Subject: Robot puppy for our own toy range

Hello,

We make small gear drives and plastic housings for other toy firms, with our own moulding presses, tool room and hand-assembly benches. We now want a complete toy to sell ourselves: an interactive robot puppy for children from three years up. We plan 100,000 a year, and work that fills our presses is welcome.

The puppy should walk on a hard floor at 50 mm/s or more, sit down and get up again unaided, bark and light its eyes. It should react to a clap, a knock, a stroke on the forehead, a touch under the jaw and a press on the nose. Its head should turn at least 40 degrees to either side and stay where it is left.

Standing, it has to fit a space 200 mm long, 125 mm wide and 200 mm high in our carton. It should weigh no more than 300 g with its cells. It runs at 4.5 V from AAA cells (IEC R03, up to 10.5 mm across and 44.5 mm long), draws no more than 2.5 W in continuous play, and should give 1.5 hours of play on a set.

The toy standard pulls with 90 N on whatever a child can grip, such as ears, tail and legs, and nothing may come off. The cells may be reached only with a tool, and the cover's fastener must not get lost. Children will hold the puppy while it walks and will twist its legs. Neither may break it, and a parent must be able to put it right by hand. It lives indoors, on dusty floors and in sticky hands.

The factory cost should stay below 6.50 euros without cells, with tooling spread over three years. How you get there is up to you.

Regards,
Product manager, own-brand toys

---

**What the brief turns into**

I aim at 270 g, a weight of 2.65 N. At 2.5 W and 4.5 V the toy draws 0.56 A. Three load cases shape the structure: a 90 N pull on any limb, a leg held while the motor runs, and a leg twisted by hand.

**Decisions**

1. **The paws roll instead of lifting.** Lifting paws would balance a heavy head on fewer feet and need more driven joints. Four servos might fit the mass, but would take most of the 6.50 euros. So the legs are rigid, and each paw has a 14 mm roller that turns forward only. The fore legs swing together and the hind legs against them, so the body does not rock sideways.
   - A 3 mm crank throw on an 11.5 mm lever swings a shoulder 15 degrees each way.
   - The step is 2 × 48.5 × sin 15° = 25 mm, with two steps a turn.
   - At 74 rpm that is 62 mm/s. The 12-tooth ratchet can lose 30 degrees, or 3.7 mm, a step, which leaves about 53 mm/s.

2. **One motor walks the puppy and seats it.** A second 130-size motor would add 17 g, which the mass allows, but also another bridge circuit and gear train, which the cost does not. Instead, the third wheel has ramp teeth on both faces. Turning forward, it drives the walking crank; turning backward, the posture crank.
   - The walking ratio is 3 × 3.2 × 3.5 × 3.6 = 121, so 9,000 rpm becomes 74 rpm.
   - The motor's 1 mN m gives 121 × 0.6 = 0.073 N m at the crank, taking 60% efficiency.
   - As a rough check, carrying the whole weight at a paw's longest reach needs 2.65 N × 38 mm × 3/8.5 = 0.036 N m. The brake ring adds an estimated 0.025. That leaves about 0.01 N m for traction and rolling drag, so walking must be tested.

3. **A side link adds sitting to walking.** Each link joins a shoulder to its hip and rocks on a posture pin. When the posture crank turns half round, that pin rises 3.4 mm. The link makes this 3.4 × 53/17.7 = 10 mm at the hip lever, where its rear pin lies 8 mm from the axis when the puppy stands and about 12 mm when it sits. The hind legs turn back about 60 degrees and the rump sinks; the second half turn lifts it. The link's rear pin runs in a radial groove, so it pushes square to the lever in every pose. Standing upright on the hind legs is beyond this stroke.

4. **Jams slip and twisted legs click.** A toothed clutch, pressed by 4.4 N/mm × 2.3 mm = 10 N, slips at an estimated 0.105 N m when the linkage is held while walking. The posture drive has no clutch, so a jam there stalls the motor until the controller stops it. Each leg also sits on its hub through a sprung plunger in a single notch. A twisted leg clicks out, and turns back by hand to one position only.
   - The plunger's spring gives 36 N at the rim. Without friction that is 36 × 6.5/tan 55° = 0.16 N m; with it I estimate 0.4 N m.
   - Before friction, the clutch passes 0.105 × 8.5/3 = 0.3 N m to a shoulder where the crank's pin is nearest to it, and more toward the ends of the swing. A held leg may therefore click out before the clutch slips, which needs an early test.
   - A twisted hind leg puts 0.4 N m/8 mm = 50 N on its link, bending it to about 40 MPa. Glass-filled nylon bears that; plain nylon would leave little in hand.
   - The posture pin then takes 50 × 53/17.7 = 150 N. A web and a gusset tie each rear lug of the gearbox to its side wall for this.

5. **The body splits through the leg axes.** Each shell moulds half of every 8 mm hub bearing without a slide. Whole bores would need side cores, and the hubs could not be laid in from above. The cells lie three abreast below the gearbox, with their axes 38 mm above the floor. Upright cells, 44.5 mm tall, would take the room of the drive.

6. **The child turns the head.** A driven neck would need another motor. Instead, a rubber ring squeezed by 20% holds the head by friction, at an estimated 0.2 N m. Stops at 50 degrees each way protect the wires. The hollow neck leans 14 degrees forward and has a 17 mm bore for the leads.

7. **Whatever can be gripped has a root.**
   - Each ear ends in a channel-shaped tang. Pulled backward at the tip, it sees about 30 MPa, against some 40 MPa for ABS at yield.
   - The tail is soft TPE over a PP blade, and bends toward the pull.
   - Under a leg's screw head the load is 90 N/4.5 mm² = 20 MPa in a straight pull at the pivot. A sideways pull at the paw adds 90 N × 41.5 mm = 3.7 N m. If the screw alone held that on the 16 mm seat, its head would press with over 100 MPa. The hub's share must be worked out, and the seat or screw head enlarged if it falls short.

8. **The head holds the senses.** A microphone behind the tongue hears claps and knocks. Copper foils inside forehead and jaw sense a hand, and the nose presses a silicone switch on the board. The nose lands on the floor of its pocket after 0.8 mm, so a hard push does not overload the board. An LED lights each eye round a dark pupil.

**Making 100,000 a year**

There are 48 moulded shapes, which suits the customer's presses.

- **Shells, legs, collar, ears and gearbox:** ABS, with 1.2 to 1.5 mm walls in most places and draft on most faces. Overlapping lips close the seams of body and head.
- **Gears:** module 0.5, with acetal running against PA6 at every mesh for low wear.
- **Hubs, cranks, rollers and star wheels:** acetal, for running unsealed with little or no grease.
- **Side links:** PA6-GF30. **Lenses:** PC. **Tyres:** TPE.
- **Shafts:** headed from C10C wire. Flats time the cranks.
- **Contacts:** stamped. **Springs:** coiled. **Touch foils:** die-cut.
- **Bought:** motor, speaker, microphone, switches, LEDs, fuse, rubber rings, washers and 35 tapping screws.

**Leads**

Eight 0.9 mm leads run from torso to board: two for supply, two for the motor and four for the home switches. A hook on the gearbox holds them in two layers below the neck. No two of the board's six sockets are alike. The fuse holds 0.75 A and sits on the plus terminal, ahead of every lead.

**Assembly**

1. Load bushes, switches, shafts, wheels and motor into the left gearbox half, then screw on the right half.
2. Push contacts and power switch into the belly, solder the fuse, and lower the gearbox in.
3. Fit links, hip hubs and shoulder hubs; the belly's half bearings carry them. Grease the sliding faces.
4. Screw collar and tail to the back shell, thread the leads, then press and screw the torso shut.
5. Roll on the neck ring, fill the face and close the head round the neck.
6. Close each leg round its detent and roller, and screw it to its hub.
7. Insert the cells, fit the door and run every function.

For service, each leg comes off with one screw. The torso opens with four, two of them under the battery door, and is then pulled off its two pressed dowels.

**Check against the brief**

- **Size standing:** met; about 175 × 110 × 180 mm against 200 × 125 × 200, with the height taken at full head turn.
- **Mass:** not shown yet; 270 g with cells is an aim against 300 g, so the pieces' masses must be added up; to be weighed.
- **Walking at 50 mm/s:** to be tested; 53 to 62 mm/s before slip at 4.5 V. At 4.2 V the lower figure falls below 50, so the ratchet may need finer teeth.
- **Sitting and getting up:** to be tested. Getting up needs an estimated 0.06 to 0.085 N m, against a stall of 0.10 to 0.13.
- **Bark, eyes and five senses:** provided; sensitivity to be tested.
- **Head 40 degrees each way:** met, with 50. Its hold is to be tested.
- **AAA cells at 4.5 V:** open; the largest cell has only about 0.1 mm to spare between the roof and the door's ribs. Moulding tolerances can use that up, so the ribs must be shortened and the first mouldings must be gauged.
- **2.5 W:** to be tested.
- **1.5 hours:** to be tested, and doubtful for non-stop walking. It takes 0.56 × 1.5 = 0.84 Ah, which alkaline AAA cells give only at lighter loads. The controller should therefore let the puppy walk for at most 20 s at a time, then rest, sit or bark for at least 20 s, which at least halves the distance covered. This rule isn't in the model yet, and the customer has still to say whether play with such breaks counts. With an estimated 0.15 A in these breaks, the mean is (0.56 + 0.15)/2 = 0.36 A, and 1.5 hours take 0.54 Ah. A discharge test on AAA cells has to show whether they give that, or whether the breaks must be longer.
- **90 N pull:** to be tested; the worked stresses of ear and straight leg pull stay below yield, but the sideways pull at a paw and the pulls on tail and head must be calculated first.
- **Held or twisted legs:** to be tested, as friction sets both releases. The motor may also stall before the clutch slips, which may not trip the fuse, so the controller must stop the motor after 3 s.
- **Cells by tool only, fastener kept:** met by a screw with a retaining washer.
- **Dust and sticky hands:** to be tested; the seams of body and head overlap, but the paw slots are open.
- **Cost:** not costed; parts, labour and tooling spread over 300,000 puppies must be summed against 6.50 euros before release. One motor, plain bearings, a hand-turned head and parts shared by all four legs serve it. The many moulds and the hand-threaded leads work against it.

design.py (build123d, millimetres) builds the pieces and their assembly, and ends with product, the parts list, where each made piece names the folder of its shop programs. Its other words: bodies: what moves as one, the first standing still; joins: how the copies of a body hold; joints: a tree, each at 0 in the pose drawn; holds_by: the pair that keeps a setting, or hand, or load; stops: copies that meet at the end of a range; loops: pins that close a linkage; couples: gears, screws, belts and cables; followers: pushed along until they touch; springs: their two ends; cables: drawn only; order: each copy with the way it comes from, and how far; show: about six seconds of the product at work; along: threaded on before the wire is fixed; bends: pressed aside as the other moves; yearly: how many are made in a year; spec: the ratings, loads, sizes and flows of such a product; turn: leaves its place by turning; drives: what moves each axis; balances: it walks, flies, swims or balances. Part 1 of 3:

FILE: design.py
import functools
import math
from bisect import bisect
from itertools import accumulate

from build123d import *


# ---------------------------------------------------------------- skeleton
# The puppy faces +x and its right side is -y. Torso sizes count z from the seam, on which all four legs pivot.
PIVOT_Z = 48.5  # the torso's seam lies at this height too, so that each half moulds half a bearing
SHOULDER_X, HIP_X = 23, -26
NECK_X, NECK_Z, NECK_LEAN, NECK_LENGTH = 20.5, 20.5, 14, 54
HEAD_TURN, HEAD_RANGE = -42, 50

TORSO = Pos(0, 0, PIVOT_Z)
NECK = Pos(NECK_X, 0, NECK_Z) * Rot(0, NECK_LEAN, 0)
HEAD = TORSO * NECK * Pos(0, 0, NECK_LENGTH) * Rot(0, 0, HEAD_TURN)
SIDE = Location(Plane.XZ)  # the drive is drawn as seen from the right: x forward, y up, z to the right

# ---------------------------------------------------------------- moulding and screws
WALL, THIN, DRAFT, SEAM_DRAFT = 1.5, 1.2, 0.6, 1.5
LIP_IN, LIP_HIGH, TORSO_LIP_HIGH, LIP_PLAY = 0.8, 1, 0.7, 0.05  # the step at a seam
SCREW_D, PILOT, CLEAR, BOSS, WELL, TUBE = 2.3, 1.85, 2.5, 4.8, 4.8, 7.2
LEG_SCREW_D, LEG_PILOT, LEG_CLEAR, LEG_BOSS, LEG_WELL, LEG_TUBE = 2, 1.6, 2.2, 4.2, 4, 6.4

# ---------------------------------------------------------------- skin
TORSO_X, TORSO_LONG, TORSO_HALF, TORSO_FULL = -5.5, 50, 23, 2.9
BACK_HIGH, BACK_FULL, CHEST_HIGH, CHEST_FULL, CHEST_FROM, CHEST_TO = 27.5, 2.3, 33, 4, -3, 24  # the back rises into the chest between the last two
SADDLE_X, SADDLE_LONG, SADDLE_DEEP = -1, 14, 2
BELLY_DEEP, BELLY_FULL = 19.5, 3.1
# Legs: height over the pivot, rear, front, inner and outer thickness from the seam
FORE_Y, HIND_Y, LEG_FULL, LEG_WALL = 28.5, 29.2, 2.2, 1.4
FORE = [(14.3, -17, 9.5, 5.5, 10.5), (0, -16, 12, 5.5, 11.5), (-9, -12.5, 13.5, 6, 11), (-16, -6.5, 16.5, 7.2, 9), (-21, 0.5, 21, 9, 7.5), (-26, 7, 28.8, 12, 7), (-31, 11.3, 37.2, 14.5, 7.5), (-37, 13, 42, 16, 8.2), (-46.4, 13.5, 42, 16, 8.2)]
HIND = [(17, -17, 17, 5.8, 13), (0, -18.5, 17, 5.8, 14), (-9, -20.5, 13.5, 5.8, 13.5), (-15, -23, 5, 6.5, 12), (-20, -26, -6, 7.5, 10), (-25, -29.3, -10.7, 9.3, 9.5), (-30, -32.5, -10.5, 11, 10.3), (-36, -34, -8, 12, 10.7), (-46.4, -34, -8, 12, 10.7)]
FORE_ENDS, HIND_ENDS = ((13.5, 2.3), (9, 3.1)), ((17, 2.1), (11.5, 2.5))  # how deep and how full the top and the sole are rounded
# Head, about its centre, z along the neck
HEAD_HALF, HEAD_TOP, HEAD_BOTTOM, HEAD_WIDEST = 46.3, 47, -45, -4
HEAD_FULL = (2.1, 2.3)  # above and below the widest line
FACE_DEPTH, FACE_FULL = 42, 2.35
SKULL_DEPTH, SKULL_FULL = 41, 2.1
# Swellings of the face: y, z, half width, half height, rise, fullness
SWELLINGS = {"muzzle": (0, -21, 21, 15, 11, 1.5), "chin": (0, -42, 13, 10, 11, 1), "cheek": (33, -20, 10, 12, 3, 1), "jowl": (20, -42, 7, 6, -5, 1), "brow": (27, 27, 13, 6, 3.2, 1)}
EYE_X, EYE_Y, EYE_Z, EYE_WIDE, EYE_HIGH, EYE_SPLAY, EYE_LEAN = 34, 26.3, 5.5, 11.5, 15.5, 31, 4
SOCKET_FLAT, SOCKET_BLEND = 1.6, 9
NOSE_Z, NOSE_REAR, NOSE_DOME, NOSE_TIP = -14, 45.2, 51, 57.5
NOSE_LINE = [(0, 5.7), (6.6, 4.5), (10.5, 0.8), (6.8, -4.5), (0, -6.7)]
TONGUE_WIDE, TONGUE_TOP, TONGUE_CORNER, TONGUE_BOTTOM = 5.9, -23.2, -24.6, -28
PORT_D, PORT_Z = 2.4, -24  # the microphone listens through a notch under the upper lip
SMILE, SMILE_D = [(4.6, -24.7), (9, -26.1), (13, -26.6), (17.5, -24.8), (22, -21.8)], 1.3
# Ear: along its axis, inner and outer edge, half thickness
EAR_SLANT, EAR_X, EAR_FULL = 41, 10, 2.5
EAR = [(28, -14.5, 29.5, 10.2), (38, -12.5, 28.7, 9.8), (48, -9.5, 26, 9), (58, -6.2, 20.5, 7.6), (66, -3.5, 14.2, 6), (72.5, -1.5, 9.5, 4.8)]
EAR_WINDOW = [(2.8, 26), (3.8, 42), (4.6, 52), (5.6, 59.5), (7.2, 61.3), (9.5, 60), (13, 55), (17, 47), (18.8, 40), (20.5, 26)]  # across, along
# Tail: x, z, thickness
TAIL = [(-35, 18.2, 10), (-42, 24.5, 10), (-52, 27, 8.5), (-64, 26.5, 9), (-75.5, 29.7, 11.5), (-81.3, 38.5, 13), (-80.3, 46.5, 12), (-77.3, 53, 10)]
COLLAR_SEAT, COLLAR_R, COLLAR_TOP_R, COLLAR_TOP = -1, 21.7, 14.3, 8.8

# ---------------------------------------------------------------- head, inside
NECK_R, NECK_BORE_R, NECK_FLANGE_R, NECK_FLANGE_HIGH, NECK_LUG_R, NECK_STOP_X, SHELF_Z = 11, 8.5, 13.5, 1.9, 15.8, 1.5, -40.6
NECK_PLAY, NECK_FLARE = 0.15, 0.55  # the head's half bores open by the flare toward their seam, and so ride up on the ring
RING_D, RING_CORD, RING_GAP, RING_GROOVE = 19.5, 1.5, 1.2, 1.9  # the greased ring is squeezed 20% between its groove and the head's bore, for about 0.2 N m
PAD_Z = COLLAR_TOP - NECK_LENGTH
FLANGE_Z = NECK_LENGTH + SHELF_Z + NECK_PLAY
RING_Z = (COLLAR_TOP + FLANGE_Z - NECK_PLAY) / 2
COLLAR_SCREWS = [(-4, side * 14.2) for side in (-1, 1)]
COLLAR_LUG_Z, COLLAR_LUG_X, OPENING_D, OPENING_HALF = 0.7, (NECK_X - 14, NECK_X + 0.5), 37.8, 16.9  # the lugs are 3.2 thick, and end short of the shoulder levers
TANG_FROM, TANG_TO, TANG_X, TANG_THICK, TANG_DEEP, TANG_END, TANG_HOLE = -2.5, 12, 2, 2.4, 9, 35.5, (3, 39.3)  # an ear's tang is a channel
TANG_FLANGES = [(TANG_FROM, TANG_FROM + 2.2), (TANG_TO - 2.2, TANG_TO)]
PANEL_X, PANEL_Z, PANEL_LEAN, EAR_ROLL, EAR_GAP = 15.6, 43, 6, 3.2, 0.2
JAW_SCREW = (6, 29, -29.5)
CUP_X, CUP_LUG, CUP_FOOT, CUP_RIB, CUP_PROP = 20.5, (-12, 15), 3, 1.3, 10.5  # a post of the skull props each cup on the side away from its screws
BOARD_WIDE, BOARD_HIGH, BOARD_THICK, BOARD_Z = 40, 30, 1.2, -5
BOARD_X = CUP_X - CUP_FOOT
LENS_FLANGE, LENS_BACK, PUPIL_R = 12.7, -1.9, 6.8
NOSE_TRAVEL, NOSE_SCREW_Y, TACT_HIGH, TACT_TRAVEL, TACT_PRELOAD = 0.8, 5.5, 5, 0.7, 0.2  # the nose rests preloaded on its switch; that closes, its rubber yields 0.3 more, and the nose lands on the floor of its pocket
MIC_X, MIC_Z, MIC_D, MIC_HIGH = 43, -25.8, 6, 2.7
SPEAKER_X, SPEAKER_D, SPEAKER_HIGH, CLAMP_Y = -35.5, 28, 5, 18.5
FOIL_LONG, FOIL_WIDE, FOIL_THICK, BROW_LAND, BROW_SLANT = 16, 7, 0.2, 43, 38

# ---------------------------------------------------------------- drive
MODULE, SHIFT, BACKLASH = 0.5, 0.35, 0.05  # pinions are shifted out and wheels in; backlash is each gear's share
PINION, CROWN, SECOND, THIRD, FOURTH, POSTURE = 10, 30, 32, 35, 36, 35  # 121 to 1 for walking, 118 to 1 for posture
TRAIN_Z, LEVER, THROW = 7.5, 11.5, 3
CRANK_AT = (SHOULDER_X, LEVER)
THIRD_AT = (SHOULDER_X - math.sqrt((MODULE * (PINION + FOURTH) / 2) ** 2 - (LEVER - TRAIN_Z) ** 2), TRAIN_Z)
POSTURE_AT = (THIRD_AT[0] - MODULE * (PINION + THIRD) / 2, TRAIN_Z)
CROWN_AT = (POSTURE_AT[0] - MODULE * (PINION + SECOND) / 2, TRAIN_Z)
MOTOR_X, MOTOR_LONG, MOTOR_WIDE, MOTOR_HIGH, PINION_FROM = CROWN_AT[0] - 13.1, 25, 20, 15, 3.2  # the 130 size
SHAFT_D, SHAFT_HALF, SHAFT_CHAMFER, RUN, TIGHT = 2, 11.6, 0.3, 0.1, 0.06
CRANK_SHAFT_D, CRANK_SHAFT_HALF = 2.5, 12.6
BUSH_D, BUSH_LONG, BUSH_DEEP, BUSH_FLANGE = 4.2, 2.3, 1.5, (5.4, 0.8)
KEY_DEEP, KEY_FROM = 0.5, 7  # the flats at both ends of the crank and posture shafts lie in one plane, and time the cranks
DRAG_CORD, DRAG_SEAT = 1, 0.8  # the rings on the journals are squeezed 20%, for about 0.015 N m on the posture crank and 0.025 on the walking crank
BOX_IN, BOX_OUT, BOX_BOSS, BOX_REAR, GEAR_ROOM = 10.2, 11.6, 12.4, -39, 9.8
BOX_SCREWS = [(6.5, 18.4), (-19, 18.4), (31.4, 2.4)]
CROWN_R, CROWN_BACK, SECOND_FACE, SECOND_NOSE, POSTURE_FACE, SHROUD = 8.4, -4.5, 9.9, 3.6, -4.9, 0.8
GATE_R, GATE_SUNK = 6.2, 0.6  # the third wheel and the crank wheel are fed in a dimple of their face
WHEEL_HALF, RAMP_HIGH, DOG_FLANGE, DOG_END, DOG_R, WASHER = 1, 0.7, 2.7, 6.9, 4, 0.3
CRANK_JOURNAL, POSTURE_JOURNAL, CAM_R, CAM_FLAT, CAM_Z, CAM_END = 9.2, 7.2, 5, 3.8, 7.2, BOX_IN - 0.1  # a cam lifts its leaf 0.55 past the closing point
CLUTCH_Z, CLUTCH_BACK, CLUTCH_HIGH, CLUTCH_SEAT = 6.3, 4, 0.6, 2.7
PIN_D, LINK_PIN_D, POSTURE_THROW, SHOULDER_ARM, HIP_LEVER, HIP_LEVER_ANGLE = 3, 3.5, 1.7, (-4.3, 2), 8, 190
LINK_Y, LINK_THICK, HUB_Y, LEVER_THICK = 12.6, 1.8, 14.6, 2.1
LINK_KNEE, SLOT_ENDS, SLOT_LEAN = (-29.5, 1.8), (-3, 1.8), 10  # the link passes over the cells' bay; its slot lies about level when the puppy sits
HIP_PIN_D, HIP_GROOVE, HIP_REACH = 2.2, 1.9, 14  # the link's pin, the depth of the hip lever's groove and the lever's length
HUB_D, HUB_FLAT, HUB_SQUARE_Y, HUB_END = 8, 5, 27, 32.5
SEAT_D, SEAT_Y, SEAT_GAP = 16, 6, 0.2  # flat seats on torso and leg take a sideways load on the paw
BEARINGS = {SHOULDER_X: (17.4, FORE_Y - SEAT_Y - SEAT_GAP), HIP_X: (18.7, HIND_Y - SEAT_Y - SEAT_GAP)}  # inner and outer face of each hub's bearing
LEAF_FROM, LEAF_BLOCK, LEAF_TAGS, LEAF_TOP, PEG_D = -13.5, 5, (0.65, 4.35), 2.5, 1.2
HOOK_Z, HOOK_GAP, HOOK_DEEP = 22.7, 2, 4.4  # the hook on the gearbox holds the eight leads in two layers

# ---------------------------------------------------------------- torso, inside
TANG_HIGH, TANG_EYE, TANG_EYE_D, BARB_AT, BARB = 9.1, 7.5, 0.8, 6.6, 0.3  # over the cells' axis: a contact's tang, the hole for its lead and its barbs
CELL_D, CELL_LONG, CELL_PITCH, CELL_Z = 10.3, 44.3, 10.8, -10.8  # AAA (IEC R03), 10.5 x 44.5 at most
BAY_FROM, BAY_TO, BAY_HALF, BAY_TOP, CONTACT_THICK, CONTACT_SIZE, TANG_WIDE = -30, 20, 16.1, -5.5, 0.4, 7, 2.6
DOOR_FROM, DOOR_TO, DOOR_Z, DOOR_GAP, DOOR_SCREW_X, DOOR_TAB, TAB_Z = -33, 28, -13, 0.15, 24, 4, -16.1
SWITCH_X, SWITCH_Z, SWITCH_TRAVEL, SWITCH_KNOB, SWITCH_PITCH = -41.5, -12.4, 2.2, 3, 4.7
SWITCH_WIDE, SWITCH_LONG, SWITCH_HIGH = 6.6, 12.7, 6.4
FUSE_D, FUSE_THICK, FUSE_PITCH, FUSE_BACK = 7.4, 3, 5.1, 6.5
BAY_SCREW, REAR_SCREW, DOWEL = (5, 17), (-44, 13), (37.5, 6)  # x, y: the door hides the first
WEB_X, WEB_HIGH, WEB_REACH, GUSSET_HIGH = REAR_SCREW[0] + BOSS / 2, 4.5, 14.2, 9  # the web of a gearbox's rear lug stands between the back's post and the hip's lever
BAY_POST_Z = -2.2  # the side links pass over the belly's two front posts
DOWEL_D, DOWEL_TIGHT, DOWEL_LAND, DOWEL_LONG, DOWEL_POST = 2.2, 0.04, 2.5, 8, 4  # pressed in, the dowels hold the chest shut; their posts bear on the gearbox's front lugs
TAIL_X, TAIL_SEAT, TAIL_SLOPE, TAIL_PEG, TAIL_FLOOR, TAIL_PILOT = -42, 22.5, 23, 5, 19.8, 7
TAIL_BLADE, TAIL_SKIN = 2.4, 2.6
# Legs, about the pivot. The tyres stand 2.1 below the soles, which keeps heel and toe off the floor through the whole stride
ROLLER_R, ROLLER_HALF, RATCHET_R, RATCHET_ROOT, RATCHET_HALF, DRUM_D = 7, 2.8, 5.2, 4.2, 1, 8
PAWL_LONG, PAWL_HIGH, PAWL_LEAN = 8.4, 5.2, -30  # the pawl's pivot lies on the tangent from the tooth that it holds
ROLLER_X = {False: 28.5, True: -22.5}
ROLLER_Z, ROLLER_SIDE = ROLLER_R - PIVOT_Z, ROLLER_HALF + 0.2
# x, z, and how far inward of the seam the two shells' bosses meet; a fore roller runs on the boss of the paw's screw
LEG_SCREWS = {False: [(11.5, -20, 0), (ROLLER_X[False], ROLLER_Z, ROLLER_SIDE)], True: [(-16.5, -21, 0), (-14, -36, ROLLER_SIDE)]}
SPIGOT, LEG_SEAT = 0.8, 2.3
# A leg's detent has one notch, and lets go at about 0.4 N m: above the 0.3 N m that the crank's clutch passes to a shoulder, below what the linkage bears
STAR_R, NOTCH_DEEP, NOTCH_FLANK = 6.5, 0.9, 55  # the angle of each flank to the plunger's way
PLUNGER, PLUNGER_END, DETENT_END = 4.6, 11, 18.2
DETENT_ANGLE = {False: -75, True: HIP_LEVER_ANGLE - 315}
SHOULDER, WAIST, KEEPER = (2.8, 2.2), (1.7, 2.6), (4.4, 0.2)  # diameter and length of the hub screw's shoulder, of the door screw's waist and of the washer on that waist
NOSE_STOP = NOSE_REAR - SHOULDER[1]  # two such shoulder screws guide the nose, and their heads stop it here

X, Y, Z = Vector(1, 0, 0), Vector(0, 1, 0), Vector(0, 0, 1)


# ---------------------------------------------------------------- lofted shapes
def sin(degrees):
    return math.sin(math.radians(degrees))


def cos(degrees):
    return math.cos(math.radians(degrees))


def tan(degrees):
    return math.tan(math.radians(degrees))


def ease(t):
    t = min(max(t, 0), 1)
    return t * t * (3 - 2 * t)


def dome(share, full):
    """1 in the middle, 0 at the rim; full is 2 for an ellipse and more for a fuller curve."""
    return max(1 - abs(share) ** full, 0) ** (1 / full)


def spaced(fine, count, apart=math.dist):
    """That many rows of numbers, evenly spaced along a finely given run of them."""
    run = [0, *accumulate(apart(a, b) for a, b in zip(fine, fine[1:]))]
    spots = [(min(bisect(run, s := run[-1] * k / (count - 1)), len(fine) - 1), s) for k in range(count)]
    return [tuple(a + (b - a) * (s - run[i - 1]) / (run[i] - run[i - 1]) for a, b in zip(fine[i - 1], fine[i])) for i, s in spots]


def faired(rows, steps=40):
    """A fine run of rows on a smooth curve through the given ones."""
    curves = [Edge.make_spline([(r[0], r[i]) for r in rows], parameters=[abs(r[0] - rows[0][0]) for r in rows]) for i in range(1, len(rows[0]))]
    shares = [(1 - cos(180 * k / (steps * len(rows)))) / 2 for k in range(steps * len(rows) + 1)]
    return [(rows[0][0] + (rows[-1][0] - rows[0][0]) * t, *(c.geom_adaptor().Value(t * abs(rows[-1][0] - rows[0][0])).Y() for c in curves)) for t in shares]


def lofted(rings, wall=0.0, past=False):
    """A solid through closed rings of points, each anticlockwise about the way to the next. With wall: that far inside. past: it then runs out through its first ring."""
    rings, count, last = [[Vector(p) for p in ring] for ring in rings], len(rings[0]), len(rings) - 1
    outward = lambda j, k: (rings[j][(k + 1) % count] - rings[j][k - 1]).cross(rings[min(j + 1, last)][k] - rings[max(j - 1, 0)][k]).normalized()
    lines = [[rings[j][k] - outward(j, k) * wall for k in range(count)] for j in range(last + 1)]
    for j in (0, last):
        axis = (rings[j][count // 4] - rings[j][-count // 4]).cross(rings[j][count // 2] - rings[j][0]).normalized()
        level = rings[0][0].dot(axis) - abs(wall) if past and not j else sum(p.dot(axis) for p in lines[j]) / count
        lines[j] = [p + axis * (level - p.dot(axis)) for p in lines[j]]
    return Solid.make_loft([Wire([Edge.make_spline(line, periodic=True, parameters=list(range(count + 1)))]) for line in lines])


def pillow(height, share, pole, spokes, rings, tip):
    """Rings over the plane z = 0, from the seam, where share(x, y) is 1, up to a small flat over the pole; height(x, y) gives the surface, which leans in by the draft."""
    seam = []
    for k in range(721):
        near, far = 0, 100
        for _ in range(40):
            r = (near + far) / 2
            near, far = (r, far) if share(pole[0] + r * sin(k / 2), pole[1] - r * cos(k / 2)) < 1 else (near, r)
        seam.append((near, k / 2))
    ribs = []
    for reach, angle in spaced(seam, spokes + 1, lambda a, b: math.hypot(a[0] - b[0], a[0] * math.radians(a[1] - b[1])))[:-1]:
        fine = []
        for i in range(161):
            r = reach * (1 - (1 - tip) * (i / 160) ** 3)
            z = height(pole[0] + r * sin(angle), pole[1] - r * cos(angle)) if i else 0
            r -= z * tan(SEAM_DRAFT) * math.exp(-z / 12) * r / reach
            fine.append((pole[0] + r * sin(angle), pole[1] - r * cos(angle), z))
        ribs.append(spaced(fine, rings))
    top = sum(rib[-1][2] for rib in ribs) / spokes
    return [*list(zip(*ribs))[:-1], [(*rib[-1][:2], top) for rib in ribs]]


def oval(x0, x1, below, above, full, count=32):
    """Points round a section from x0 to x1 that is widest at y = 0, anticlockwise from its lowest point."""
    power = lambda v: math.copysign(abs(v) ** (2 / full), v)
    half = lambda y: spaced([((x0 + x1) / 2 + (x1 - x0) / 2 * power(cos(a)) * math.copysign(1, y), y * power(sin(a))) for a in range(181)], count // 2 + 1)[:-1]
    points = half(above) + half(-below)
    return points[-count // 4:] + points[:-count // 4]


def limb(rows, ends, full, rings):
    """Rings along z through rows (z, x0, x1, below, above). ends: (depth, fullness) of the rounding at the first and the last row, or None for a square end."""
    fine = []
    for z, x0, x1, below, above in faired(rows):
        size = math.prod(dome(max(1 - abs(z - row[0]) / end[0], 0), end[1]) for row, end in zip((rows[0], rows[-1]), ends) if end)
        middle, half = (x0 + x1) / 2, (x1 - x0) / 2 * size
        if size > 0.14:
            fine.append((z, middle - half, middle + half, below * size, above * size))
    apart = lambda a, b: math.hypot(a[0] - b[0], sum(abs(u - v) for u, v in zip(a[1:], b[1:])) / 4)
    return [[(x, y, z) for x, y in oval(*sizes, full)] for z, *sizes in sorted(spaced(fine, rings, apart))]


def closed(points):
    return Wire([Edge.make_spline(list(points), periodic=True, parameters=list(range(len(points) + 1)))])


def lip(seam, inset, way, high):
    """A plug inside a seam's ring of points, from just behind the seam to high along the way."""
    seam = [Vector(p) for p in seam]
    middle = sum(seam, Vector()) / len(seam)
    square = [(b - a).cross(way).normalized() for a, b in zip(seam[-1:] + seam, seam[1:] + seam[:1])]
    return Solid.extrude(Face(closed([p + n * math.copysign(inset, n.dot(middle - p)) - way * 0.3 for p, n in zip(seam, square)])), way * (high + 0.3))


# ---------------------------------------------------------------- features that many pieces share
def pin(at, way, d, length, draft=0.0):
    """A round pin or hole from at, which narrows along the way by its draft."""
    plane = Plane(Location(Plane(Vector(at), z_dir=Vector(way))) * Rot(0, 0, 130))
    return Solid.make_cone(d / 2, d / 2 - length * tan(draft), length, plane) if draft else Solid.make_cylinder(d / 2, length, plane)


def pilot(at, way, d, depth):
    """A cored hole with a lead-in; a screw's has draft."""
    floor = d / 2 - depth * tan(DRAFT) * (d in (PILOT, LEG_PILOT))
    with BuildPart() as hole:
        with BuildSketch(Plane.XZ):
            Polygon((0, 0), (d / 2 + 0.3, 0), (d / 2, 0.3), (floor, depth), (0, depth), align=None)
        revolve(axis=Axis.Z)
    return hole.part.moved(Location(Plane(Vector(at), z_dir=Vector(way))))


def box(xs, ys, zs):
    return Solid.make_box(*(abs(b - a) for a, b in (xs, ys, zs)), Plane((min(xs), min(ys), min(zs))))


def rib(xs, ys, zs, axis, draft=DRAFT):
    """A block that has these sizes at the first of its two values on that axis (0, 1, 2), and widens by the draft toward the second."""
    spans = [xs, ys, zs]
    grow = abs(spans[axis][1] - spans[axis][0]) * tan(draft)
    (u0, u1), (v0, v1) = sorted(spans[(axis + 1) % 3]), sorted(spans[(axis + 2) % 3])
    place = lambda w, u, v: ((w, u, v), (v, w, u), (u, v, w))[axis]
    ends = [[place(w, u, v) for u, v in ((u0 - g, v0 - g), (u1 + g, v0 - g), (u1 + g, v1 + g), (u0 - g, v1 + g))] for w, g in zip(spans[axis], (0, grow))]
    sides = [[ends[0][k - 1], ends[0][k], ends[1][k], ends[1][k - 1]] for k in range(4)]
    return Solid(Shell([Face(Wire.make_polygon(corners)) for corners in (*ends, *sides)])).fix()


def bar(*eyes):
    """A flat outline that joins circles (x, y, r) one after another."""
    with BuildSketch() as outline:
        for (ax, ay, ar), (bx, by, br) in zip(eyes, eyes[1:]):
            way, open_by = math.degrees(math.atan2(by - ay, bx - ax)), math.degrees(math.acos((ar - br) / math.hypot(bx - ax, by - ay)))
            rim = lambda x, y, r, angle: (x + r * cos(way + angle), y + r * sin(way + angle))
            with BuildLine():
                ThreePointArc(rim(ax, ay, ar, open_by), rim(ax, ay, ar, 180), rim(ax, ay, ar, -open_by))
                Line(rim(ax, ay, ar, -open_by), rim(bx, by, br, -open_by))
                ThreePointArc(rim(bx, by, br, -open_by), rim(bx, by, br, 0), rim(bx, by, br, open_by))
                Line(rim(bx, by, br, open_by), rim(ax, ay, ar, open_by))
            make_face()
    return outline.sketch


def turned(*corners):
    """A solid of revolution about z through corners (r, z)."""
    with BuildPart() as solid:
        with BuildSketch(Plane.XZ):
            Polygon(*corners, align=None)
        revolve(axis=Axis.Z)
    return solid.part


def stud(at, way, d, length, draft=0.0):
    """A pin with a chamfered end."""
    tip = d / 2 - length * tan(draft)
    return turned((0, 0), (d / 2, 0), (tip, length - 0.3), (tip - 0.3, length), (0, length)).moved(Location(Plane(Vector(at), z_dir=Vector(way))))


def mirrored(piece, about=Plane.XZ):
    with BuildPart() as other:
        add(piece)
        mirror(about=about, mode=Mode.REPLACE)
    return other.part


# ---------------------------------------------------------------- the skin
def torso_share(x, y):
    return abs((x - TORSO_X) / TORSO_LONG) ** TORSO_FULL + abs(y / TORSO_HALF) ** TORSO_FULL


def torso_height(x, y, high, full):
    size = dome((x - TORSO_X) / TORSO_LONG, TORSO_FULL)
    return high * size * dome(y / TORSO_HALF / size, full) if size else 0


def back_height(x, y):
    chest, saddle = ease((x - CHEST_FROM) / (CHEST_TO - CHEST_FROM)), SADDLE_DEEP * math.exp(-((x - SADDLE_X) / SADDLE_LONG) ** 2)
    return torso_height(x, y, BACK_HIGH - saddle + (CHEST_HIGH - BACK_HIGH) * chest, BACK_FULL + (CHEST_FULL - BACK_FULL) * chest)


def head_share(y, z):
    """How far (y, z) lies from the middle of the head toward its seam: 0 to 1."""
    high, n = (HEAD_TOP - HEAD_WIDEST, HEAD_FULL[0]) if z > HEAD_WIDEST else (HEAD_WIDEST - HEAD_BOTTOM, HEAD_FULL[1])
    return (abs(y / HEAD_HALF) ** n + abs((z - HEAD_WIDEST) / high) ** n) ** (1 / n)


def face_x(y, z):
    """How far the face stands ahead of the head's seam: a dome with its swellings, and a flat socket for each eye."""
    base = dome(head_share(y, z), FACE_FULL)
    swell = sum(rise * math.exp(-(((y - side * at_y) / wide) ** 2 + ((z - at_z) / high) ** 2) ** full) for at_y, at_z, wide, high, rise, full in SWELLINGS.values() for side in ((1, -1) if at_y else (1,)))
    x = FACE_DEPTH * base + swell * math.tanh(base * 2.5)
    dy, dz = abs(y) - EYE_Y, z - EYE_Z
    across, along = dy * cos(EYE_LEAN) + dz * sin(EYE_LEAN), dz * cos(EYE_LEAN) - dy * sin(EYE_LEAN)
    outside = (math.hypot(across / EYE_WIDE, along / EYE_HIGH) - 1) * (EYE_WIDE + EYE_HIGH) / 2
    socket = (1 - ease((outside - SOCKET_FLAT) / SOCKET_BLEND)) * ease(base / 0.5)
    return x + socket * (EYE_X - across * tan(EYE_SPLAY) - x)


@functools.cache
def rings_of(name):
    if name == "back":
        return pillow(back_height, torso_share, (TORSO_X, 0), 56, 16, 0.05)
    if name == "belly":
        return [[(x, -y, -z) for x, y, z in ring] for ring in pillow(lambda x, y: torso_height(x, y, BELLY_DEEP, BELLY_FULL), torso_share, (TORSO_X, 0), 56, 16, 0.05)]
    if name == "face":
        return [[(x, y, z) for y, z, x in ring] for ring in pillow(face_x, head_share, (0, NOSE_Z), 80, 30, 0.07)]
    return [[(-x, -y, z) for y, z, x in ring] for ring in pillow(lambda y, z: SKULL_DEPTH * dome(head_share(y, z), SKULL_FULL), head_share, (0, HEAD_WIDEST), 48, 14, 0.04)]


@functools.cache
def skin(name, wall=0.0):
    """The back, belly, face or skull as a solid; with wall, the room inside it."""
    return lofted(rings_of(name), wall, True)


@functools.cache
def leg(hind, wall=0.0):
    """A left leg about its pivot: the seam is y = 0, and +y is outward."""
    return lofted(limb(HIND if hind else FORE, HIND_ENDS if hind else FORE_ENDS, LEG_FULL, 30), wall)


EAR_AT = Location(Plane((0, 0, 0), x_dir=(0, cos(EAR_SLANT), -sin(EAR_SLANT)), z_dir=(0, sin(EAR_SLANT), cos(EAR_SLANT))))  # the left ear in the head: z to its tip, x outward, y backward


@functools.cache
def ear(wall=0.0):
    rows = [(z - wall * (z in (EAR[0][0], EAR[-1][0])), inner + 1.05 * wall, outer - 1.2 * wall, half - wall, half - wall) for z, inner, outer, half in EAR]
    return lofted(limb(rows, (None, (7 - wall, 2)), EAR_FULL, 20)).translate((0, -EAR_X, 0))


@functools.cache
def tail():
    path = Edge.make_spline([(x, 0, z) for x, z, _ in TAIL])
    along = [0, *accumulate(math.dist(a[:2], b[:2]) for a, b in zip(TAIL, TAIL[1:]))]
    rings = limb([(s, -d / 2, d / 2, d / 2, d / 2) for s, (_, _, d) in zip(along, TAIL)], (None, (6, 2)), 2, 32)
    frames = [Plane(path @ (ring[0][2] / along[-1]), x_dir=Y, z_dir=path % (ring[0][2] / along[-1])) for ring in rings]
    return lofted([[frame.from_local_coords((y, -x, 0)) for x, y, _ in ring] for frame, ring in zip(frames, rings)])


# ---------------------------------------------------------------- head
EYES = [Pos(EYE_X, side * EYE_Y, EYE_Z) * Rot(90 - side * (90 - EYE_LEAN), 0, 0) for side in (1, -1)]  # x forward, y outward
CUP_SCREWS = [(eye * Pos(BOARD_X - EYE_X, CUP_LUG[0], end * CUP_LUG[1])).position for eye in EYES for end in (1, -1)]
CUP_PROPS = [(eye * Pos(CUP_X - EYE_X - 0.05, CUP_PROP, 0)).position for eye in EYES]
EAR_SCREW = (EAR_AT * Pos(TANG_HOLE[0], -TANG_X, TANG_HOLE[1])).position
HEAD_SCREWS = [Vector(x, side * y, z) for x, y, z in (EAR_SCREW, JAW_SCREW) for side in (1, -1)]  # where each well of the skull ends
BROW = Location(Plane((BROW_LAND * cos(BROW_SLANT), 0, BROW_LAND * sin(BROW_SLANT)), x_dir=Y, z_dir=(-cos(BROW_SLANT), 0, -sin(BROW_SLANT))))
JAW = Pos(0, 0, SHELF_Z) * Rot(0, -DRAFT, 0) * Pos(NECK_FLANGE_R + 1 + FOIL_WIDE / 2, 0, 0) * Rot(0, 0, 90)
PANEL = Location(Plane((0, -PANEL_X, PANEL_Z), x_dir=X, z_dir=(0, -cos(PANEL_LEAN), sin(PANEL_LEAN))))  # in the ear: the face that its panel lies on


def as_eye(round_part):
    """A piece turned about z, laid along x, stretched to the eye's oval and sheared to its splay."""
    return round_part.transform_geometry(Matrix([[-tan(EYE_SPLAY), 0, 1, 0], [1, 0, 0, 0], [0, EYE_HIGH / EYE_WIDE, 0, 0]]))


def oval_plug(wide, x0, x1, draft=0.0):
    """A plug of the eye's oval along x, that half width at x0."""
    sizes = ((x0, wide), (x1, wide + abs(x1 - x0) * tan(draft)))
    return Solid.make_loft([Wire([Edge.make_ellipse(w * EYE_HIGH / EYE_WIDE, w, Plane((x, 0, 0), x_dir=Z, z_dir=X))]) for x, w in sizes], True)


def nose_ring(x, size=1.0, grow=0.0):
    line = closed([(0, y, z) for y, z in NOSE_LINE + [(-y, z) for y, z in NOSE_LINE[-2:0:-1]]]).edge()
    return [(line @ (k / 32)) * size + (line % (k / 32)).cross(-X) * grow + Vector(x, 0, NOSE_Z) for k in range(32, 0, -1)]


def nose_plug(grow, x0, x1, draft):
    return Solid.make_loft([closed(nose_ring(x0, 1, grow)), closed(nose_ring(x1, 1, grow + (x1 - x0) * tan(draft)))], True)


def tongue_plug(grow, x0, x1):
    def outline(x, g):
        left, right = (x, TONGUE_WIDE + 2 * g, TONGUE_CORNER), (x, -TONGUE_WIDE - 2 * g, TONGUE_CORNER)
        return Wire([Edge.make_three_point_arc(left, (x, 0, TONGUE_TOP + g), right), Edge.make_three_point_arc(right, (x, 0, TONGUE_BOTTOM - g), left)])
    return Solid.make_loft([outline(x0, grow + 0.08), outline(x1, grow + 0.08 - (x1 - x0) * tan(2 * DRAFT))], True)


def smile(side):
    line = Edge.make_spline([(face_x(y, z) + 0.1, side * y, z) for y, z in SMILE])
    return Solid.make_loft([Wire.make_circle(SMILE_D / 2 * (1 - 0.45 * (k / 10) ** 3), Plane(line @ (k / 10), x_dir=X - (line % (k / 10)) * (line % (k / 10)).X, z_dir=line % (k / 10))) for k in range(11)])


def neck_pad(way):
    """The flat ring under a head shell that rests on the collar."""
    return pin((0, 0, PAD_Z), Z, 2 * NECK_FLANGE_R, 2) & rib((0, way * 20), (-20, 20), (PAD_Z, PAD_Z + 9), 0, -DRAFT)


def shelf(way):
    """The floor of a head shell, under the neck's flange."""
    return rib((-way * 2, way * 45), (-40, 40), (SHELF_Z - 10, SHELF_Z - 2 * tan(DRAFT)), 0)


def neck_bore(grow=0.0):
    r = NECK_R + NECK_PLAY + grow
    with BuildPart() as bore:
        extrude(Plane.XY.offset(PAD_Z - 1) * bar((0, r + NECK_FLARE - 2, 2), (0, 0, r), (0, 2 - r - NECK_FLARE, 2)), amount=7, dir=Z)
    return bore.part


def both_ears(shapes):
    return [side for shape in shapes for side in (EAR_AT * shape, (EAR_AT * shape).mirror(Plane.XZ))]


def ear_notches(grow=0.0):
    """A notch for the web of each ear's tang, and two slots for its flanges."""
    web = rib((TANG_FROM - 0.1 - grow, TANG_TO + 0.1 + grow), (-TANG_X - TANG_THICK - 0.12 - grow, 1), (TANG_HOLE[1] + 2.7, 50), 1)
    slots = [rib((x0 - 0.2 - grow, x1 + 0.2 + grow), (-TANG_X - TANG_DEEP - 0.15 - grow, 1), (TANG_HOLE[1], 50), 1) for x0, x1 in TANG_FLANGES]
    return both_ears([web + slots])


def tang_webs():
    """They tie the boss of each ear's screw to the face's wall, between the flanges of the tang."""
    return both_ears([rib((TANG_HOLE[0] - 0.5, TANG_HOLE[0] + 0.5), (-TANG_X - TANG_THICK - 0.3, -30), (TANG_HOLE[1], 50), 1)])


def tang_pads():
    """What backs each ear's tang where it leaves the head."""
    return both_ears([rib((0, TANG_TO - 3), (-TANG_X, 20), (TANG_HOLE[1] + 3.2, 50), 1)])


@functools.cache
def make_face_shell():
    with BuildPart() as shell:
        add(skin("face"))
        add(neck_pad(1))
        add(lip(rings_of("face")[0], LIP_IN - LIP_PLAY, X, LIP_HIGH + LIP_PLAY), mode=Mode.SUBTRACT)
        with BuildPart(mode=Mode.SUBTRACT):  # the room inside
            add(skin("face", WALL))
            add([shelf(1), BROW * box((-20, 20), (-14, 14), (-5, 0))], mode=Mode.SUBTRACT)
            add([pin(p + X * TANG_THICK * (p.Z > 0), X, BOSS, 35, -DRAFT) for p in HEAD_SCREWS] + tang_webs(), mode=Mode.SUBTRACT)
            add([pin(p + X * (CUP_FOOT + THIN), X, BOSS - 0.4, 30, -DRAFT) for p in CUP_SCREWS], mode=Mode.SUBTRACT)
            add([rib((NECK_STOP_X, 45), (side * (NECK_FLANGE_R + 0.25), side * (NECK_LUG_R + 0.3)), (SHELF_Z - 1, SHELF_Z + 3.4), 0) for side in (1, -1)], mode=Mode.SUBTRACT)  # their ends stop the neck
            add([nose_plug(THIN + 0.15, NOSE_STOP, NOSE_TIP, DRAFT), rib((MIC_X, NOSE_TIP), (-7.2, 7.2), (TONGUE_BOTTOM - THIN, NOSE_Z - 7.3), 0)], mode=Mode.SUBTRACT)
        add([pilot(p + X * TANG_THICK * (p.Z > 0), X, PILOT, 17) for p in HEAD_SCREWS], mode=Mode.SUBTRACT)
        add([pilot(p + X * (CUP_FOOT + THIN), X, PILOT, 13 if p.Z > 0 else 18) for p in CUP_SCREWS], mode=Mode.SUBTRACT)
        add([eye * oval_plug(EYE_WIDE, -11, 11) for eye in EYES], mode=Mode.SUBTRACT)
        add([nose_plug(0.15, NOSE_REAR - NOSE_TRAVEL, NOSE_TIP, DRAFT), tongue_plug(0.04, MIC_X - 1, NOSE_TIP)], mode=Mode.SUBTRACT)
        add([pin((NOSE_STOP, y, NOSE_Z), X, d, SHOULDER[1]) for y, d in ((0, 4), (-NOSE_SCREW_Y, SHOULDER[0] + 0.2), (NOSE_SCREW_Y, SHOULDER[0] + 0.2))], mode=Mode.SUBTRACT)
        add([smile(1), smile(-1)], mode=Mode.SUBTRACT)
        add(neck_bore(), mode=Mode.SUBTRACT)
        add(ear_notches(), mode=Mode.SUBTRACT)
    return shell.part


@functools.cache
def make_skull_shell():  # the back of the head
    seat = rib((SPEAKER_X + 2, -45), (-0.6, 0.6), (HEAD_WIDEST + SPEAKER_D / 2 - 2, HEAD_WIDEST + SPEAKER_D / 2 + 2), 0)  # one of six ribs that hold the speaker's rim
    with BuildPart() as shell:
        add(skin("skull"))
        add([neck_pad(-1), lip(rings_of("skull")[0], LIP_IN, X, LIP_HIGH), *(lip(rings_of("skull")[0], LIP_IN, X, TANG_X) & pad for pad in tang_pads())])
        with BuildPart(mode=Mode.SUBTRACT):
            add(skin("skull", WALL))
            add([shelf(-1), *tang_pads(), *(pin((0, p.Y, p.Z), -X, TUBE, 40, -DRAFT) for p in HEAD_SCREWS)], mode=Mode.SUBTRACT)
            add([pin((SPEAKER_X + SPEAKER_HIGH + 1, side * CLAMP_Y, HEAD_WIDEST), -X, BOSS - 0.4, 12, -DRAFT) for side in (1, -1)], mode=Mode.SUBTRACT)
            add([seat.rotate(Axis((0, 0, HEAD_WIDEST), X), 60 * k) for k in range(6)], mode=Mode.SUBTRACT)
            add([part for p in CUP_PROPS for part in (pin(p, -X, 3.4, 52, -DRAFT), rib((-1, -30), (p.Y, 1.4 * p.Y), (p.Z - 0.45, p.Z + 0.45), 0))], mode=Mode.SUBTRACT)
        add([pin(p, -X, 3.4, p.X, -DRAFT) for p in CUP_PROPS])
        add([pin(p, -X, TUBE - 0.3, p.X + 0.5, -DRAFT) for p in HEAD_SCREWS])
        add([pin(p - X * WALL, -X, WELL, 40, -DRAFT) for p in HEAD_SCREWS] + [pin(p, -X, CLEAR, 2) for p in HEAD_SCREWS], mode=Mode.SUBTRACT)
        add(pin((SPEAKER_X, 0, HEAD_WIDEST), X, SPEAKER_D + 0.2, 3), mode=Mode.SUBTRACT)
        add([pilot((SPEAKER_X + SPEAKER_HIGH + 1, side * CLAMP_Y, HEAD_WIDEST), -X, PILOT, 5.6) for side in (1, -1)], mode=Mode.SUBTRACT)
        with BuildSketch(Plane((SPEAKER_X, 0, HEAD_WIDEST), z_dir=-X)):  # sound holes
            with PolarLocations(4.5, 6), Locations((0, 0)):
                Circle(0.9)
            with PolarLocations(9, 12):
                Circle(0.9)
        extrude(amount=8, mode=Mode.SUBTRACT)
        add(neck_bore(), mode=Mode.SUBTRACT)
    return shell.part


def ear_window(depth, grow):
    """The outline of the ear's hollow, that far in front of its panel; it leans half as much, so that the core can draw it."""
    line = Edge.make_spline([(x, z - PANEL_Z, depth) for x, z in EAR_WINDOW])
    points = [line @ (k / 40) + (line % (k / 40)).cross(-Z) * grow for k in range(41)]
    return PANEL * Rot(PANEL_LEAN / 2, 0, 0) * Wire([Edge.make_spline(points, parameters=list(range(41))), Edge.make_line(points[-1], points[0])])


def under_ear(gap):
    return EAR_AT.inverse() * skin("face", -gap)


def ear_tang():
    """A web and two flanges, which run on as ribs inside the ear."""
    web = rib((TANG_FROM + 0.5, TANG_TO - 0.5), (0.05 - TANG_X - TANG_THICK, -TANG_X - 0.05), (TANG_END, 72), 2)
    return web + [rib(xs, (-TANG_X - TANG_DEEP, -TANG_X - 0.05), (TANG_END, 72), 2) for xs in TANG_FLANGES]


@functools.cache
def make_left_ear():
    with BuildPart() as piece:
        add(ear())
        with BuildPart(mode=Mode.SUBTRACT):
            add(ear(WALL + 0.1))
            add([PANEL * box((-30, 40), (-30, 40), (0, 9)), ear_tang()], mode=Mode.SUBTRACT)
        add(Solid.make_loft([ear_window(depth, EAR_ROLL * share) for depth, share in ((-1.6, 0), (0.4, 0.05), (1.8, 0.3), (3.2, 0.75), (4.7, 1.32))]), mode=Mode.SUBTRACT)
        add(under_ear(EAR_GAP), mode=Mode.SUBTRACT)
        add(ear_tang() & box((-30, 30), (-30, 30), (0, 47)))
        add(pin((TANG_HOLE[0], 0, TANG_HOLE[1]), -Y, CLEAR, TANG_X + TANG_THICK + 1), mode=Mode.SUBTRACT)
    return piece.part


def make_right_ear():
    return mirrored(make_left_ear(), Plane.YZ)


@functools.cache
def make_ear_panel():
    """Closes the front of a hollow ear; its foot follows the head."""
    with BuildPart() as piece:
        with BuildSketch():
            with BuildLine():
                Spline((2.4, 2.6), (3.2, 10), (4.4, 17), (7.2, 19.6), (10.4, 17.8), (14.2, 12), (18.2, 4), (19.8, -2))
                ThreePointArc((19.8, -2), (11, 1.7), (2.4, 2.6))
            make_face()
        extrude(amount=THIN, dir=-Z)
    return piece.part


@functools.cache
def make_eye_lens():
    with BuildPart() as lens:
        with BuildSketch(Plane.XZ):
            with BuildLine():
                Polyline((PUPIL_R + 0.05, 1.9), (PUPIL_R + 0.05, 0.9), (1.3, 0.9), (1.3, -0.3), (PUPIL_R + 0.6, -0.3), (EYE_WIDE - 1.4, -0.9), (EYE_WIDE - 1.3, LENS_BACK - THIN),
                         (LENS_FLANGE, LENS_BACK - THIN), (LENS_FLANGE, LENS_BACK), (EYE_WIDE - 0.12, LENS_BACK), (EYE_WIDE - 0.15, 0.2))
                ThreePointArc((EYE_WIDE - 0.15, 0.2), (9.2, 1.25), (PUPIL_R + 0.05, 1.9))
            make_face()
        revolve(axis=Axis.Z)
    return as_eye(lens.part)


@functools.cache
def make_pupil():
    """An opaque cap that masks the lamp, so that only the ring glows."""
    with BuildPart() as cap:
        with BuildSketch(Plane.XZ):
            with BuildLine():
                Polyline((0.4, 2.7), (0, 2.7), (0, -0.6), (1.25, -0.6), (1.25, 0.9), (PUPIL_R, 0.9), (PUPIL_R, 1.92))
                TangentArc((0.4, 2.7), (PUPIL_R, 1.92), tangent=(1, 0))
            make_face()
        revolve(axis=Axis.Z)
    return as_eye(cap.part)


@functools.cache
def make_light_cup():
    floor = CUP_X - EYE_X
    with BuildPart() as cup:
        add(oval_plug(LENS_FLANGE, floor + THIN, 10, -DRAFT))
        add(oval_plug(LENS_FLANGE - 1.6, floor + THIN, 10, DRAFT), mode=Mode.SUBTRACT)
        split(bisect_by=Plane((LENS_BACK - THIN, 0, 0), z_dir=(cos(EYE_SPLAY), sin(EYE_SPLAY), 0)), keep=Keep.BOTTOM)
        with BuildSketch(Plane.YZ.offset(floor)):
            Ellipse(LENS_FLANGE + 0.1, (LENS_FLANGE + 0.1) * EYE_HIGH / EYE_WIDE)
        extrude(amount=THIN)
        with BuildSketch(Plane.YZ.offset(floor - CUP_RIB)):
            add([bar((0, 0, 3), (CUP_LUG[0], end * CUP_LUG[1], 2.8)) for end in (1, -1)])
        extrude(amount=CUP_RIB + THIN)
        add([pin((floor, CUP_LUG[0], end * CUP_LUG[1]), -X, 5, CUP_FOOT, DRAFT) for end in (1, -1)])
        add([pin((floor + 2, CUP_LUG[0], end * CUP_LUG[1]), -X, CLEAR, 6) for end in (1, -1)] + [pin((floor + 2, 0, 0), -X, 3.15, 6)], mode=Mode.SUBTRACT)
    return cup.part


@functools.cache
def nose(wall=0.0):
    profile = [(NOSE_REAR + (NOSE_DOME - NOSE_REAR) * k / 20, 10.4 - k * 0.009) for k in range(20)] + [(NOSE_DOME + (NOSE_TIP - NOSE_DOME) * sin(a), 10.22 * cos(a)) for a in range(82)]
    return lofted([nose_ring(x, r / 10.5) for x, r in spaced(profile, 14)], wall, True)


@functools.cache
def make_nose():
    stem = BOARD_X + TACT_HIGH - TACT_PRELOAD
    screws = [(NOSE_REAR, side * NOSE_SCREW_Y, NOSE_Z) for side in (1, -1)]
    with BuildPart() as button:
        add(nose())
        with BuildPart(mode=Mode.SUBTRACT):
            add(nose(THIN))
            add([pin((stem, 0, NOSE_Z), X, 3, 40, -DRAFT), *(pin(at - X * 2, X, LEG_BOSS - 0.3, 14, -DRAFT) for at in map(Vector, screws))], mode=Mode.SUBTRACT)
        add(pin((stem, 0, NOSE_Z), X, 3, NOSE_REAR + 1 - stem, -DRAFT))
        add([pilot(at, X, LEG_PILOT, 9) for at in screws], mode=Mode.SUBTRACT)
    return button.part


@functools.cache
def make_tongue():
    top, bottom = face_x(0, TONGUE_TOP) - 0.9, face_x(0, TONGUE_BOTTOM) - 0.3
    with BuildPart() as piece:
        add(tongue_plug(0, MIC_X, NOSE_TIP))
        with BuildPart(mode=Mode.INTERSECT):
            with Locations(((top + bottom) / 2 - 16, 0, TONGUE_CORNER + 4)):
                Sphere(16.8, rotation=(90, 0, 90))
            add(box((MIC_X - 1, MIC_X + 1), (-8, 8), (TONGUE_BOTTOM - 1, TONGUE_TOP + 1)))
        add(pin((MIC_X, 0, MIC_Z), -X, MIC_D + 2.4, MIC_HIGH + 1, DRAFT))  # the microphone's pocket
        add([pilot((MIC_X - 1 - MIC_HIGH, 0, MIC_Z), X, MIC_D + 0.15, MIC_HIGH), pin((MIC_X - 0.6, 0, MIC_Z), -X, MIC_D - 2, 1), pin((MIC_X, 0, PORT_Z), -X, PORT_D - 0.2, 2)], mode=Mode.SUBTRACT)
        extrude(Plane.YZ.offset(MIC_X) * bar((0, PORT_Z, PORT_D / 2), (0, TONGUE_TOP + 1, PORT_D / 2 + 0.3)), amount=NOSE_TIP - MIC_X, dir=X, taper=-DRAFT, mode=Mode.SUBTRACT)
    return piece.part


def make_speaker_clamp():
    with BuildPart() as clamp:
        with BuildSketch():
            SlotCenterToCenter(2 * CLAMP_Y, 7)
            with GridLocations(2 * CLAMP_Y, 0, 2, 1):
                Circle(CLEAR / 2, mode=Mode.SUBTRACT)
        extrude(amount=WALL)
        add(pin((0, 0, 0), -Z, 6.4, 1))
    return clamp.part


def make_touch_foil():
    with BuildPart() as foil:
        with BuildSketch():
            RectangleRounded(FOIL_LONG, FOIL_WIDE, 1)
            with Locations((FOIL_LONG / 2 - 2, 0)):
                Circle(0.75, mode=Mode.SUBTRACT)  # for its lead
        extrude(amount=FOIL_THICK)
    return foil.part


BOARD = Location(Plane((BOARD_X, 0, BOARD_Z), x_dir=-Y, z_dir=-X))  # its parts face the skull, the nose switch the face
SOCKETS = {"supply": (-9, -10.7, 2, 2.5), "motor": (9, -10.7, 2, 2), "switches": (-14, 11.6, 4, 1.5), "speaker": (-6, 11.6, 2, 1.5), "eyes": (2, 11.6, 3, 1.5), "senses": (12.5, 11.6, 5, 1.5)}  # x, y, pins, pitch: no two alike
BOARD_HOLES = [(-p.Y, p.Z - BOARD_Z) for p in CUP_SCREWS if p.Z < 0]


def make_main_board():
    with BuildPart() as board:
        with BuildSketch():
            RectangleRounded(BOARD_WIDE, BOARD_HIGH, 2)
            with Locations(*BOARD_HOLES):
                Circle(CLEAR / 2, mode=Mode.SUBTRACT)
        extrude(amount=BOARD_THICK)
    return board.part


def collar_cone(wall):
    slope = (COLLAR_R - COLLAR_TOP_R) / (COLLAR_TOP - COLLAR_SEAT)
    return turned((0, COLLAR_SEAT - 1), (COLLAR_R - wall * 1.4 + slope, COLLAR_SEAT - 1), (COLLAR_TOP_R - wall * 1.4 + wall * slope, COLLAR_TOP - wall), (0, COLLAR_TOP - wall))

@functools.cache
def make_collar():
    """The collar and the hollow neck that the head turns on."""
    floor, low, high = NECK_R + NECK_PLAY - RING_GAP, RING_Z - RING_GROOVE / 2, RING_Z + RING_GROOVE / 2  # of the ring's groove
    with BuildPart() as collar:
        with BuildSketch(Plane.XZ):
            with BuildLine():
                Polyline((COLLAR_TOP_R, COLLAR_TOP), (NECK_R, COLLAR_TOP), (NECK_R, low), (floor, low), (floor, high), (NECK_R, high), (NECK_R, FLANGE_Z), (NECK_FLANGE_R, FLANGE_Z),
                         (NECK_FLANGE_R, FLANGE_Z + NECK_FLANGE_HIGH - 0.5), (NECK_FLANGE_R - 0.5, FLANGE_Z + NECK_FLANGE_HIGH), (0, FLANGE_Z + NECK_FLANGE_HIGH), (0, COLLAR_SEAT), (COLLAR_R, COLLAR_SEAT))
                ThreePointArc((COLLAR_R, COLLAR_SEAT), (COLLAR_R - 0.15, COLLAR_SEAT + 0.8), (COLLAR_R - 0.6, COLLAR_SEAT + 1.5))
                SagittaArc((COLLAR_R - 0.6, COLLAR_SEAT + 1.5), (COLLAR_TOP_R, COLLAR_TOP), 0.15)
            make_face()
        revolve(axis=Axis.Z)
        with BuildSketch(Plane.XY.offset(FLANGE_Z)):  # the stop
            Circle(NECK_LUG_R)
            Circle(NECK_R + 1, mode=Mode.SUBTRACT)
            with Locations(*(Rot(0, 0, end * HEAD_RANGE) * Pos(NECK_STOP_X - 0.05, 0) for end in (1, -1))):
                Rectangle(40, 40, align=(Align.MIN, Align.CENTER), mode=Mode.SUBTRACT)
        extrude(amount=NECK_FLANGE_HIGH)
        with BuildPart(mode=Mode.SUBTRACT):
            add([collar_cone(WALL), pin((0, 0, 0), Z, 2 * NECK_BORE_R, 20, DRAFT)])
            add([pin((*at, COLLAR_LUG_Z), Z, BOSS, 8, -DRAFT) for at in COLLAR_SCREWS], mode=Mode.SUBTRACT)
        add([pilot((*at, COLLAR_LUG_Z), Z, PILOT, 5.3) for at in COLLAR_SCREWS], mode=Mode.SUBTRACT)
    return collar.part


# ---------------------------------------------------------------- torso and tail
POSTS = [(x, side * y, top) for (x, y), top in ((BAY_SCREW, BAY_POST_Z), (REAR_SCREW, -WALL)) for side in (1, -1)]  # each with the height at which the belly's post ends
DOWELS = [(DOWEL[0], side * DOWEL[1]) for side in (1, -1)]
TAIL_BASE = Pos(TAIL_X, 0, TAIL_SEAT) * Rot(0, -TAIL_SLOPE, 0)
SPRING_ROOM = BAY_TO - BAY_FROM - CELL_LONG - 2 * CONTACT_THICK
TANG = [(TANG_WIDE / 2, CONTACT_SIZE / 2), (TANG_WIDE / 2, BARB_AT), (TANG_WIDE / 2 + BARB, BARB_AT), (TANG_WIDE / 2, TANG_HIGH - 0.5), (TANG_WIDE / 2 - BARB, TANG_HIGH)]
CONTACTS = {"terminal": [(BAY_FROM, CELL_PITCH), (BAY_TO, -CELL_PITCH)], "bridge": [(BAY_FROM, -CELL_PITCH / 2), (BAY_TO, CELL_PITCH / 2)]}


def bearing_blocks(way):
    """What thickens a torso shell, up (1) or down (-1), round the four hubs."""
    return [rib((x - 5.5, x + 5.5), (side * inner, side * 30), (-way * 2, way * 30), 2) for x, (inner, _) in BEARINGS.items() for side in (1, -1)]


def bearing_rings(way):
    half = box((-60, 60), (-30, 30), (0, way * 9))
    return [pin((x, side * (inner + 1), 0), Y * side, HUB_D + 2.6, outer - inner - 1.5) & half for x, (inner, outer) in BEARINGS.items() for side in (1, -1)]


def leg_seats(way):
    """Half of each flat seat that a leg turns on; the leg hides it."""
    return [pin((x, -30, 0), Y, SEAT_D, 60) & rib((x - 9, x + 9), (0.1 - outer, outer - 0.1), (way * 9, 0), 2) for x, (_, outer) in BEARINGS.items()]


def hub_bores(grow=0.0):
    return [pin((x, side * (inner - 0.3), 0), Y * side, HUB_D + 0.15 + grow, 9) for x, (inner, _) in BEARINGS.items() for side in (1, -1)]


def dowel(d, length):
    """It hangs from the seam, through the gearbox's lug: a straight land between two drafts."""
    land = WALL + DOWEL_LAND
    tip = d / 2 - (length - land) * tan(DRAFT)
    return turned((0, 0), (0, -length), (tip - 0.3, -length), (tip, 0.3 - length), (d / 2, -land), (d / 2, -WALL), (d / 2 + 0.05, 0))


def tail_pocket(grow, z0, z1):
    half = TAIL_PEG / 2 + grow
    return rib((TAIL_X - half, TAIL_X + half), (-half, half), (z0, z1), 2)


def neck_opening():
    """The top of the gearbox and the wires pass through it into the collar."""
    return pin((NECK_X - 0.4, 0, 9), Z, OPENING_D, 20) & box((0, DOWEL[0] - 2.1), (-OPENING_HALF, OPENING_HALF), (0, 40))


def collar_lugs():
    """Two lugs that stand up into the collar, centre it and take its screws."""
    cone = NECK * (turned((0, COLLAR_SEAT - WALL), (COLLAR_R - 2.2, COLLAR_SEAT - WALL), (COLLAR_R - 2.2, COLLAR_SEAT), (COLLAR_R - 3.6, COLLAR_LUG_Z), (0, COLLAR_LUG_Z)))
    return [cone & rib(COLLAR_LUG_X, (side * (BOX_OUT + 0.4), side * 30), (30, 10), 2) for side in (1, -1)]


def collar_slots():
    """They are drawn upright, and long enough for screws that lean with the neck."""
    middles = [(NECK * Pos(*at, (COLLAR_SEAT - WALL + COLLAR_LUG_Z) / 2)).position for at in COLLAR_SCREWS]
    with BuildPart() as slots:
        with BuildSketch(*(Plane(p) for p in middles)):
            SlotCenterToCenter(0.8, CLEAR)
        extrude(amount=2.6, both=True)
    return slots.part


@functools.cache
def make_back_shell():
    with BuildPart() as shell:
        add([skin("back"), *leg_seats(1)])
        add([NECK * box((-24, 40), (-30, 30), (COLLAR_SEAT, 30)), TAIL_BASE * box((-12, 12), (-12, 12), (0, 5))], mode=Mode.SUBTRACT)
        with BuildPart(mode=Mode.SUBTRACT):  # the room inside
            add(skin("back", WALL))
            add([NECK * box((-40, 40), (-30, 30), (COLLAR_SEAT - WALL, 30)), tail_pocket(THIN, TAIL_FLOOR - WALL, 30)], mode=Mode.SUBTRACT)
            add(neck_opening() & NECK * box((-30, 30), (-30, 30), (COLLAR_SEAT - WALL - 0.3, 9)))
            add(bearing_blocks(1), mode=Mode.SUBTRACT)
            add(lip(rings_of("back")[0], LIP_IN - LIP_PLAY, Z, TORSO_LIP_HIGH + LIP_PLAY))
            add([pin((x, y, BAY_POST_Z), Z, BOSS - 0.3, 30, -DRAFT) for x, y, _ in POSTS], mode=Mode.SUBTRACT)
            add([part for x, y in DOWELS for part in (pin((x, y, -2), Z, DOWEL_POST, 30, -DRAFT), rib((x, 50), (y - 0.5, y + 0.5), (LIP_HIGH + 1, 30), 2))], mode=Mode.SUBTRACT)
        add([*bearing_rings(1), *collar_lugs(), *(Pos(at) * dowel(DOWEL_D, DOWEL_LONG) for at in DOWELS), *(pin(at, Z, BOSS - 0.3, -BAY_POST_Z, -DRAFT) for at in POSTS[:2])])
        add(collar_slots(), mode=Mode.SUBTRACT)
        add([tail_pocket(0.08, TAIL_FLOOR, 30), pin((TAIL_X, 0, TAIL_FLOOR - 2), Z, CLEAR, 3)], mode=Mode.SUBTRACT)
        add([pilot(at, Z, PILOT, 17) for at in POSTS[:2]] + [pilot((x, y, 0), Z, PILOT, 14) for x, y, _ in POSTS[2:]] + hub_bores(), mode=Mode.SUBTRACT)
    return shell.part


def bay(wall):
    """The room for three cells, or with wall what stands round it."""
    with BuildPart() as room:
        add(rib((BAY_FROM - wall, BAY_TO + wall), (-BAY_HALF - wall, BAY_HALF + wall), (BAY_TOP + wall, -22), 2))
        fillet(room.edges().filter_by(Axis.X).group_by(Axis.Z)[-1], CELL_D / 2 + wall)
    return room.part


def door_room(grow):
    with BuildPart() as room:
        add(rib((DOOR_FROM - grow, DOOR_TO + grow), (-30, 30), (DOOR_Z + max(grow - DOOR_GAP, 0), -24), 2))
    return room.part


def switch_block(grow, z0, z1):
    return rib((SWITCH_X - SWITCH_WIDE / 2 - grow, SWITCH_X + SWITCH_WIDE / 2 + grow), (-SWITCH_LONG / 2 - grow, SWITCH_LONG / 2 + grow), (z0, z1), 2)


def knob_slot(grow, high):
    half = SWITCH_KNOB / 2 + grow
    return box((-half, half), (-half - SWITCH_TRAVEL / 2, half + SWITCH_TRAVEL / 2), (0, high))
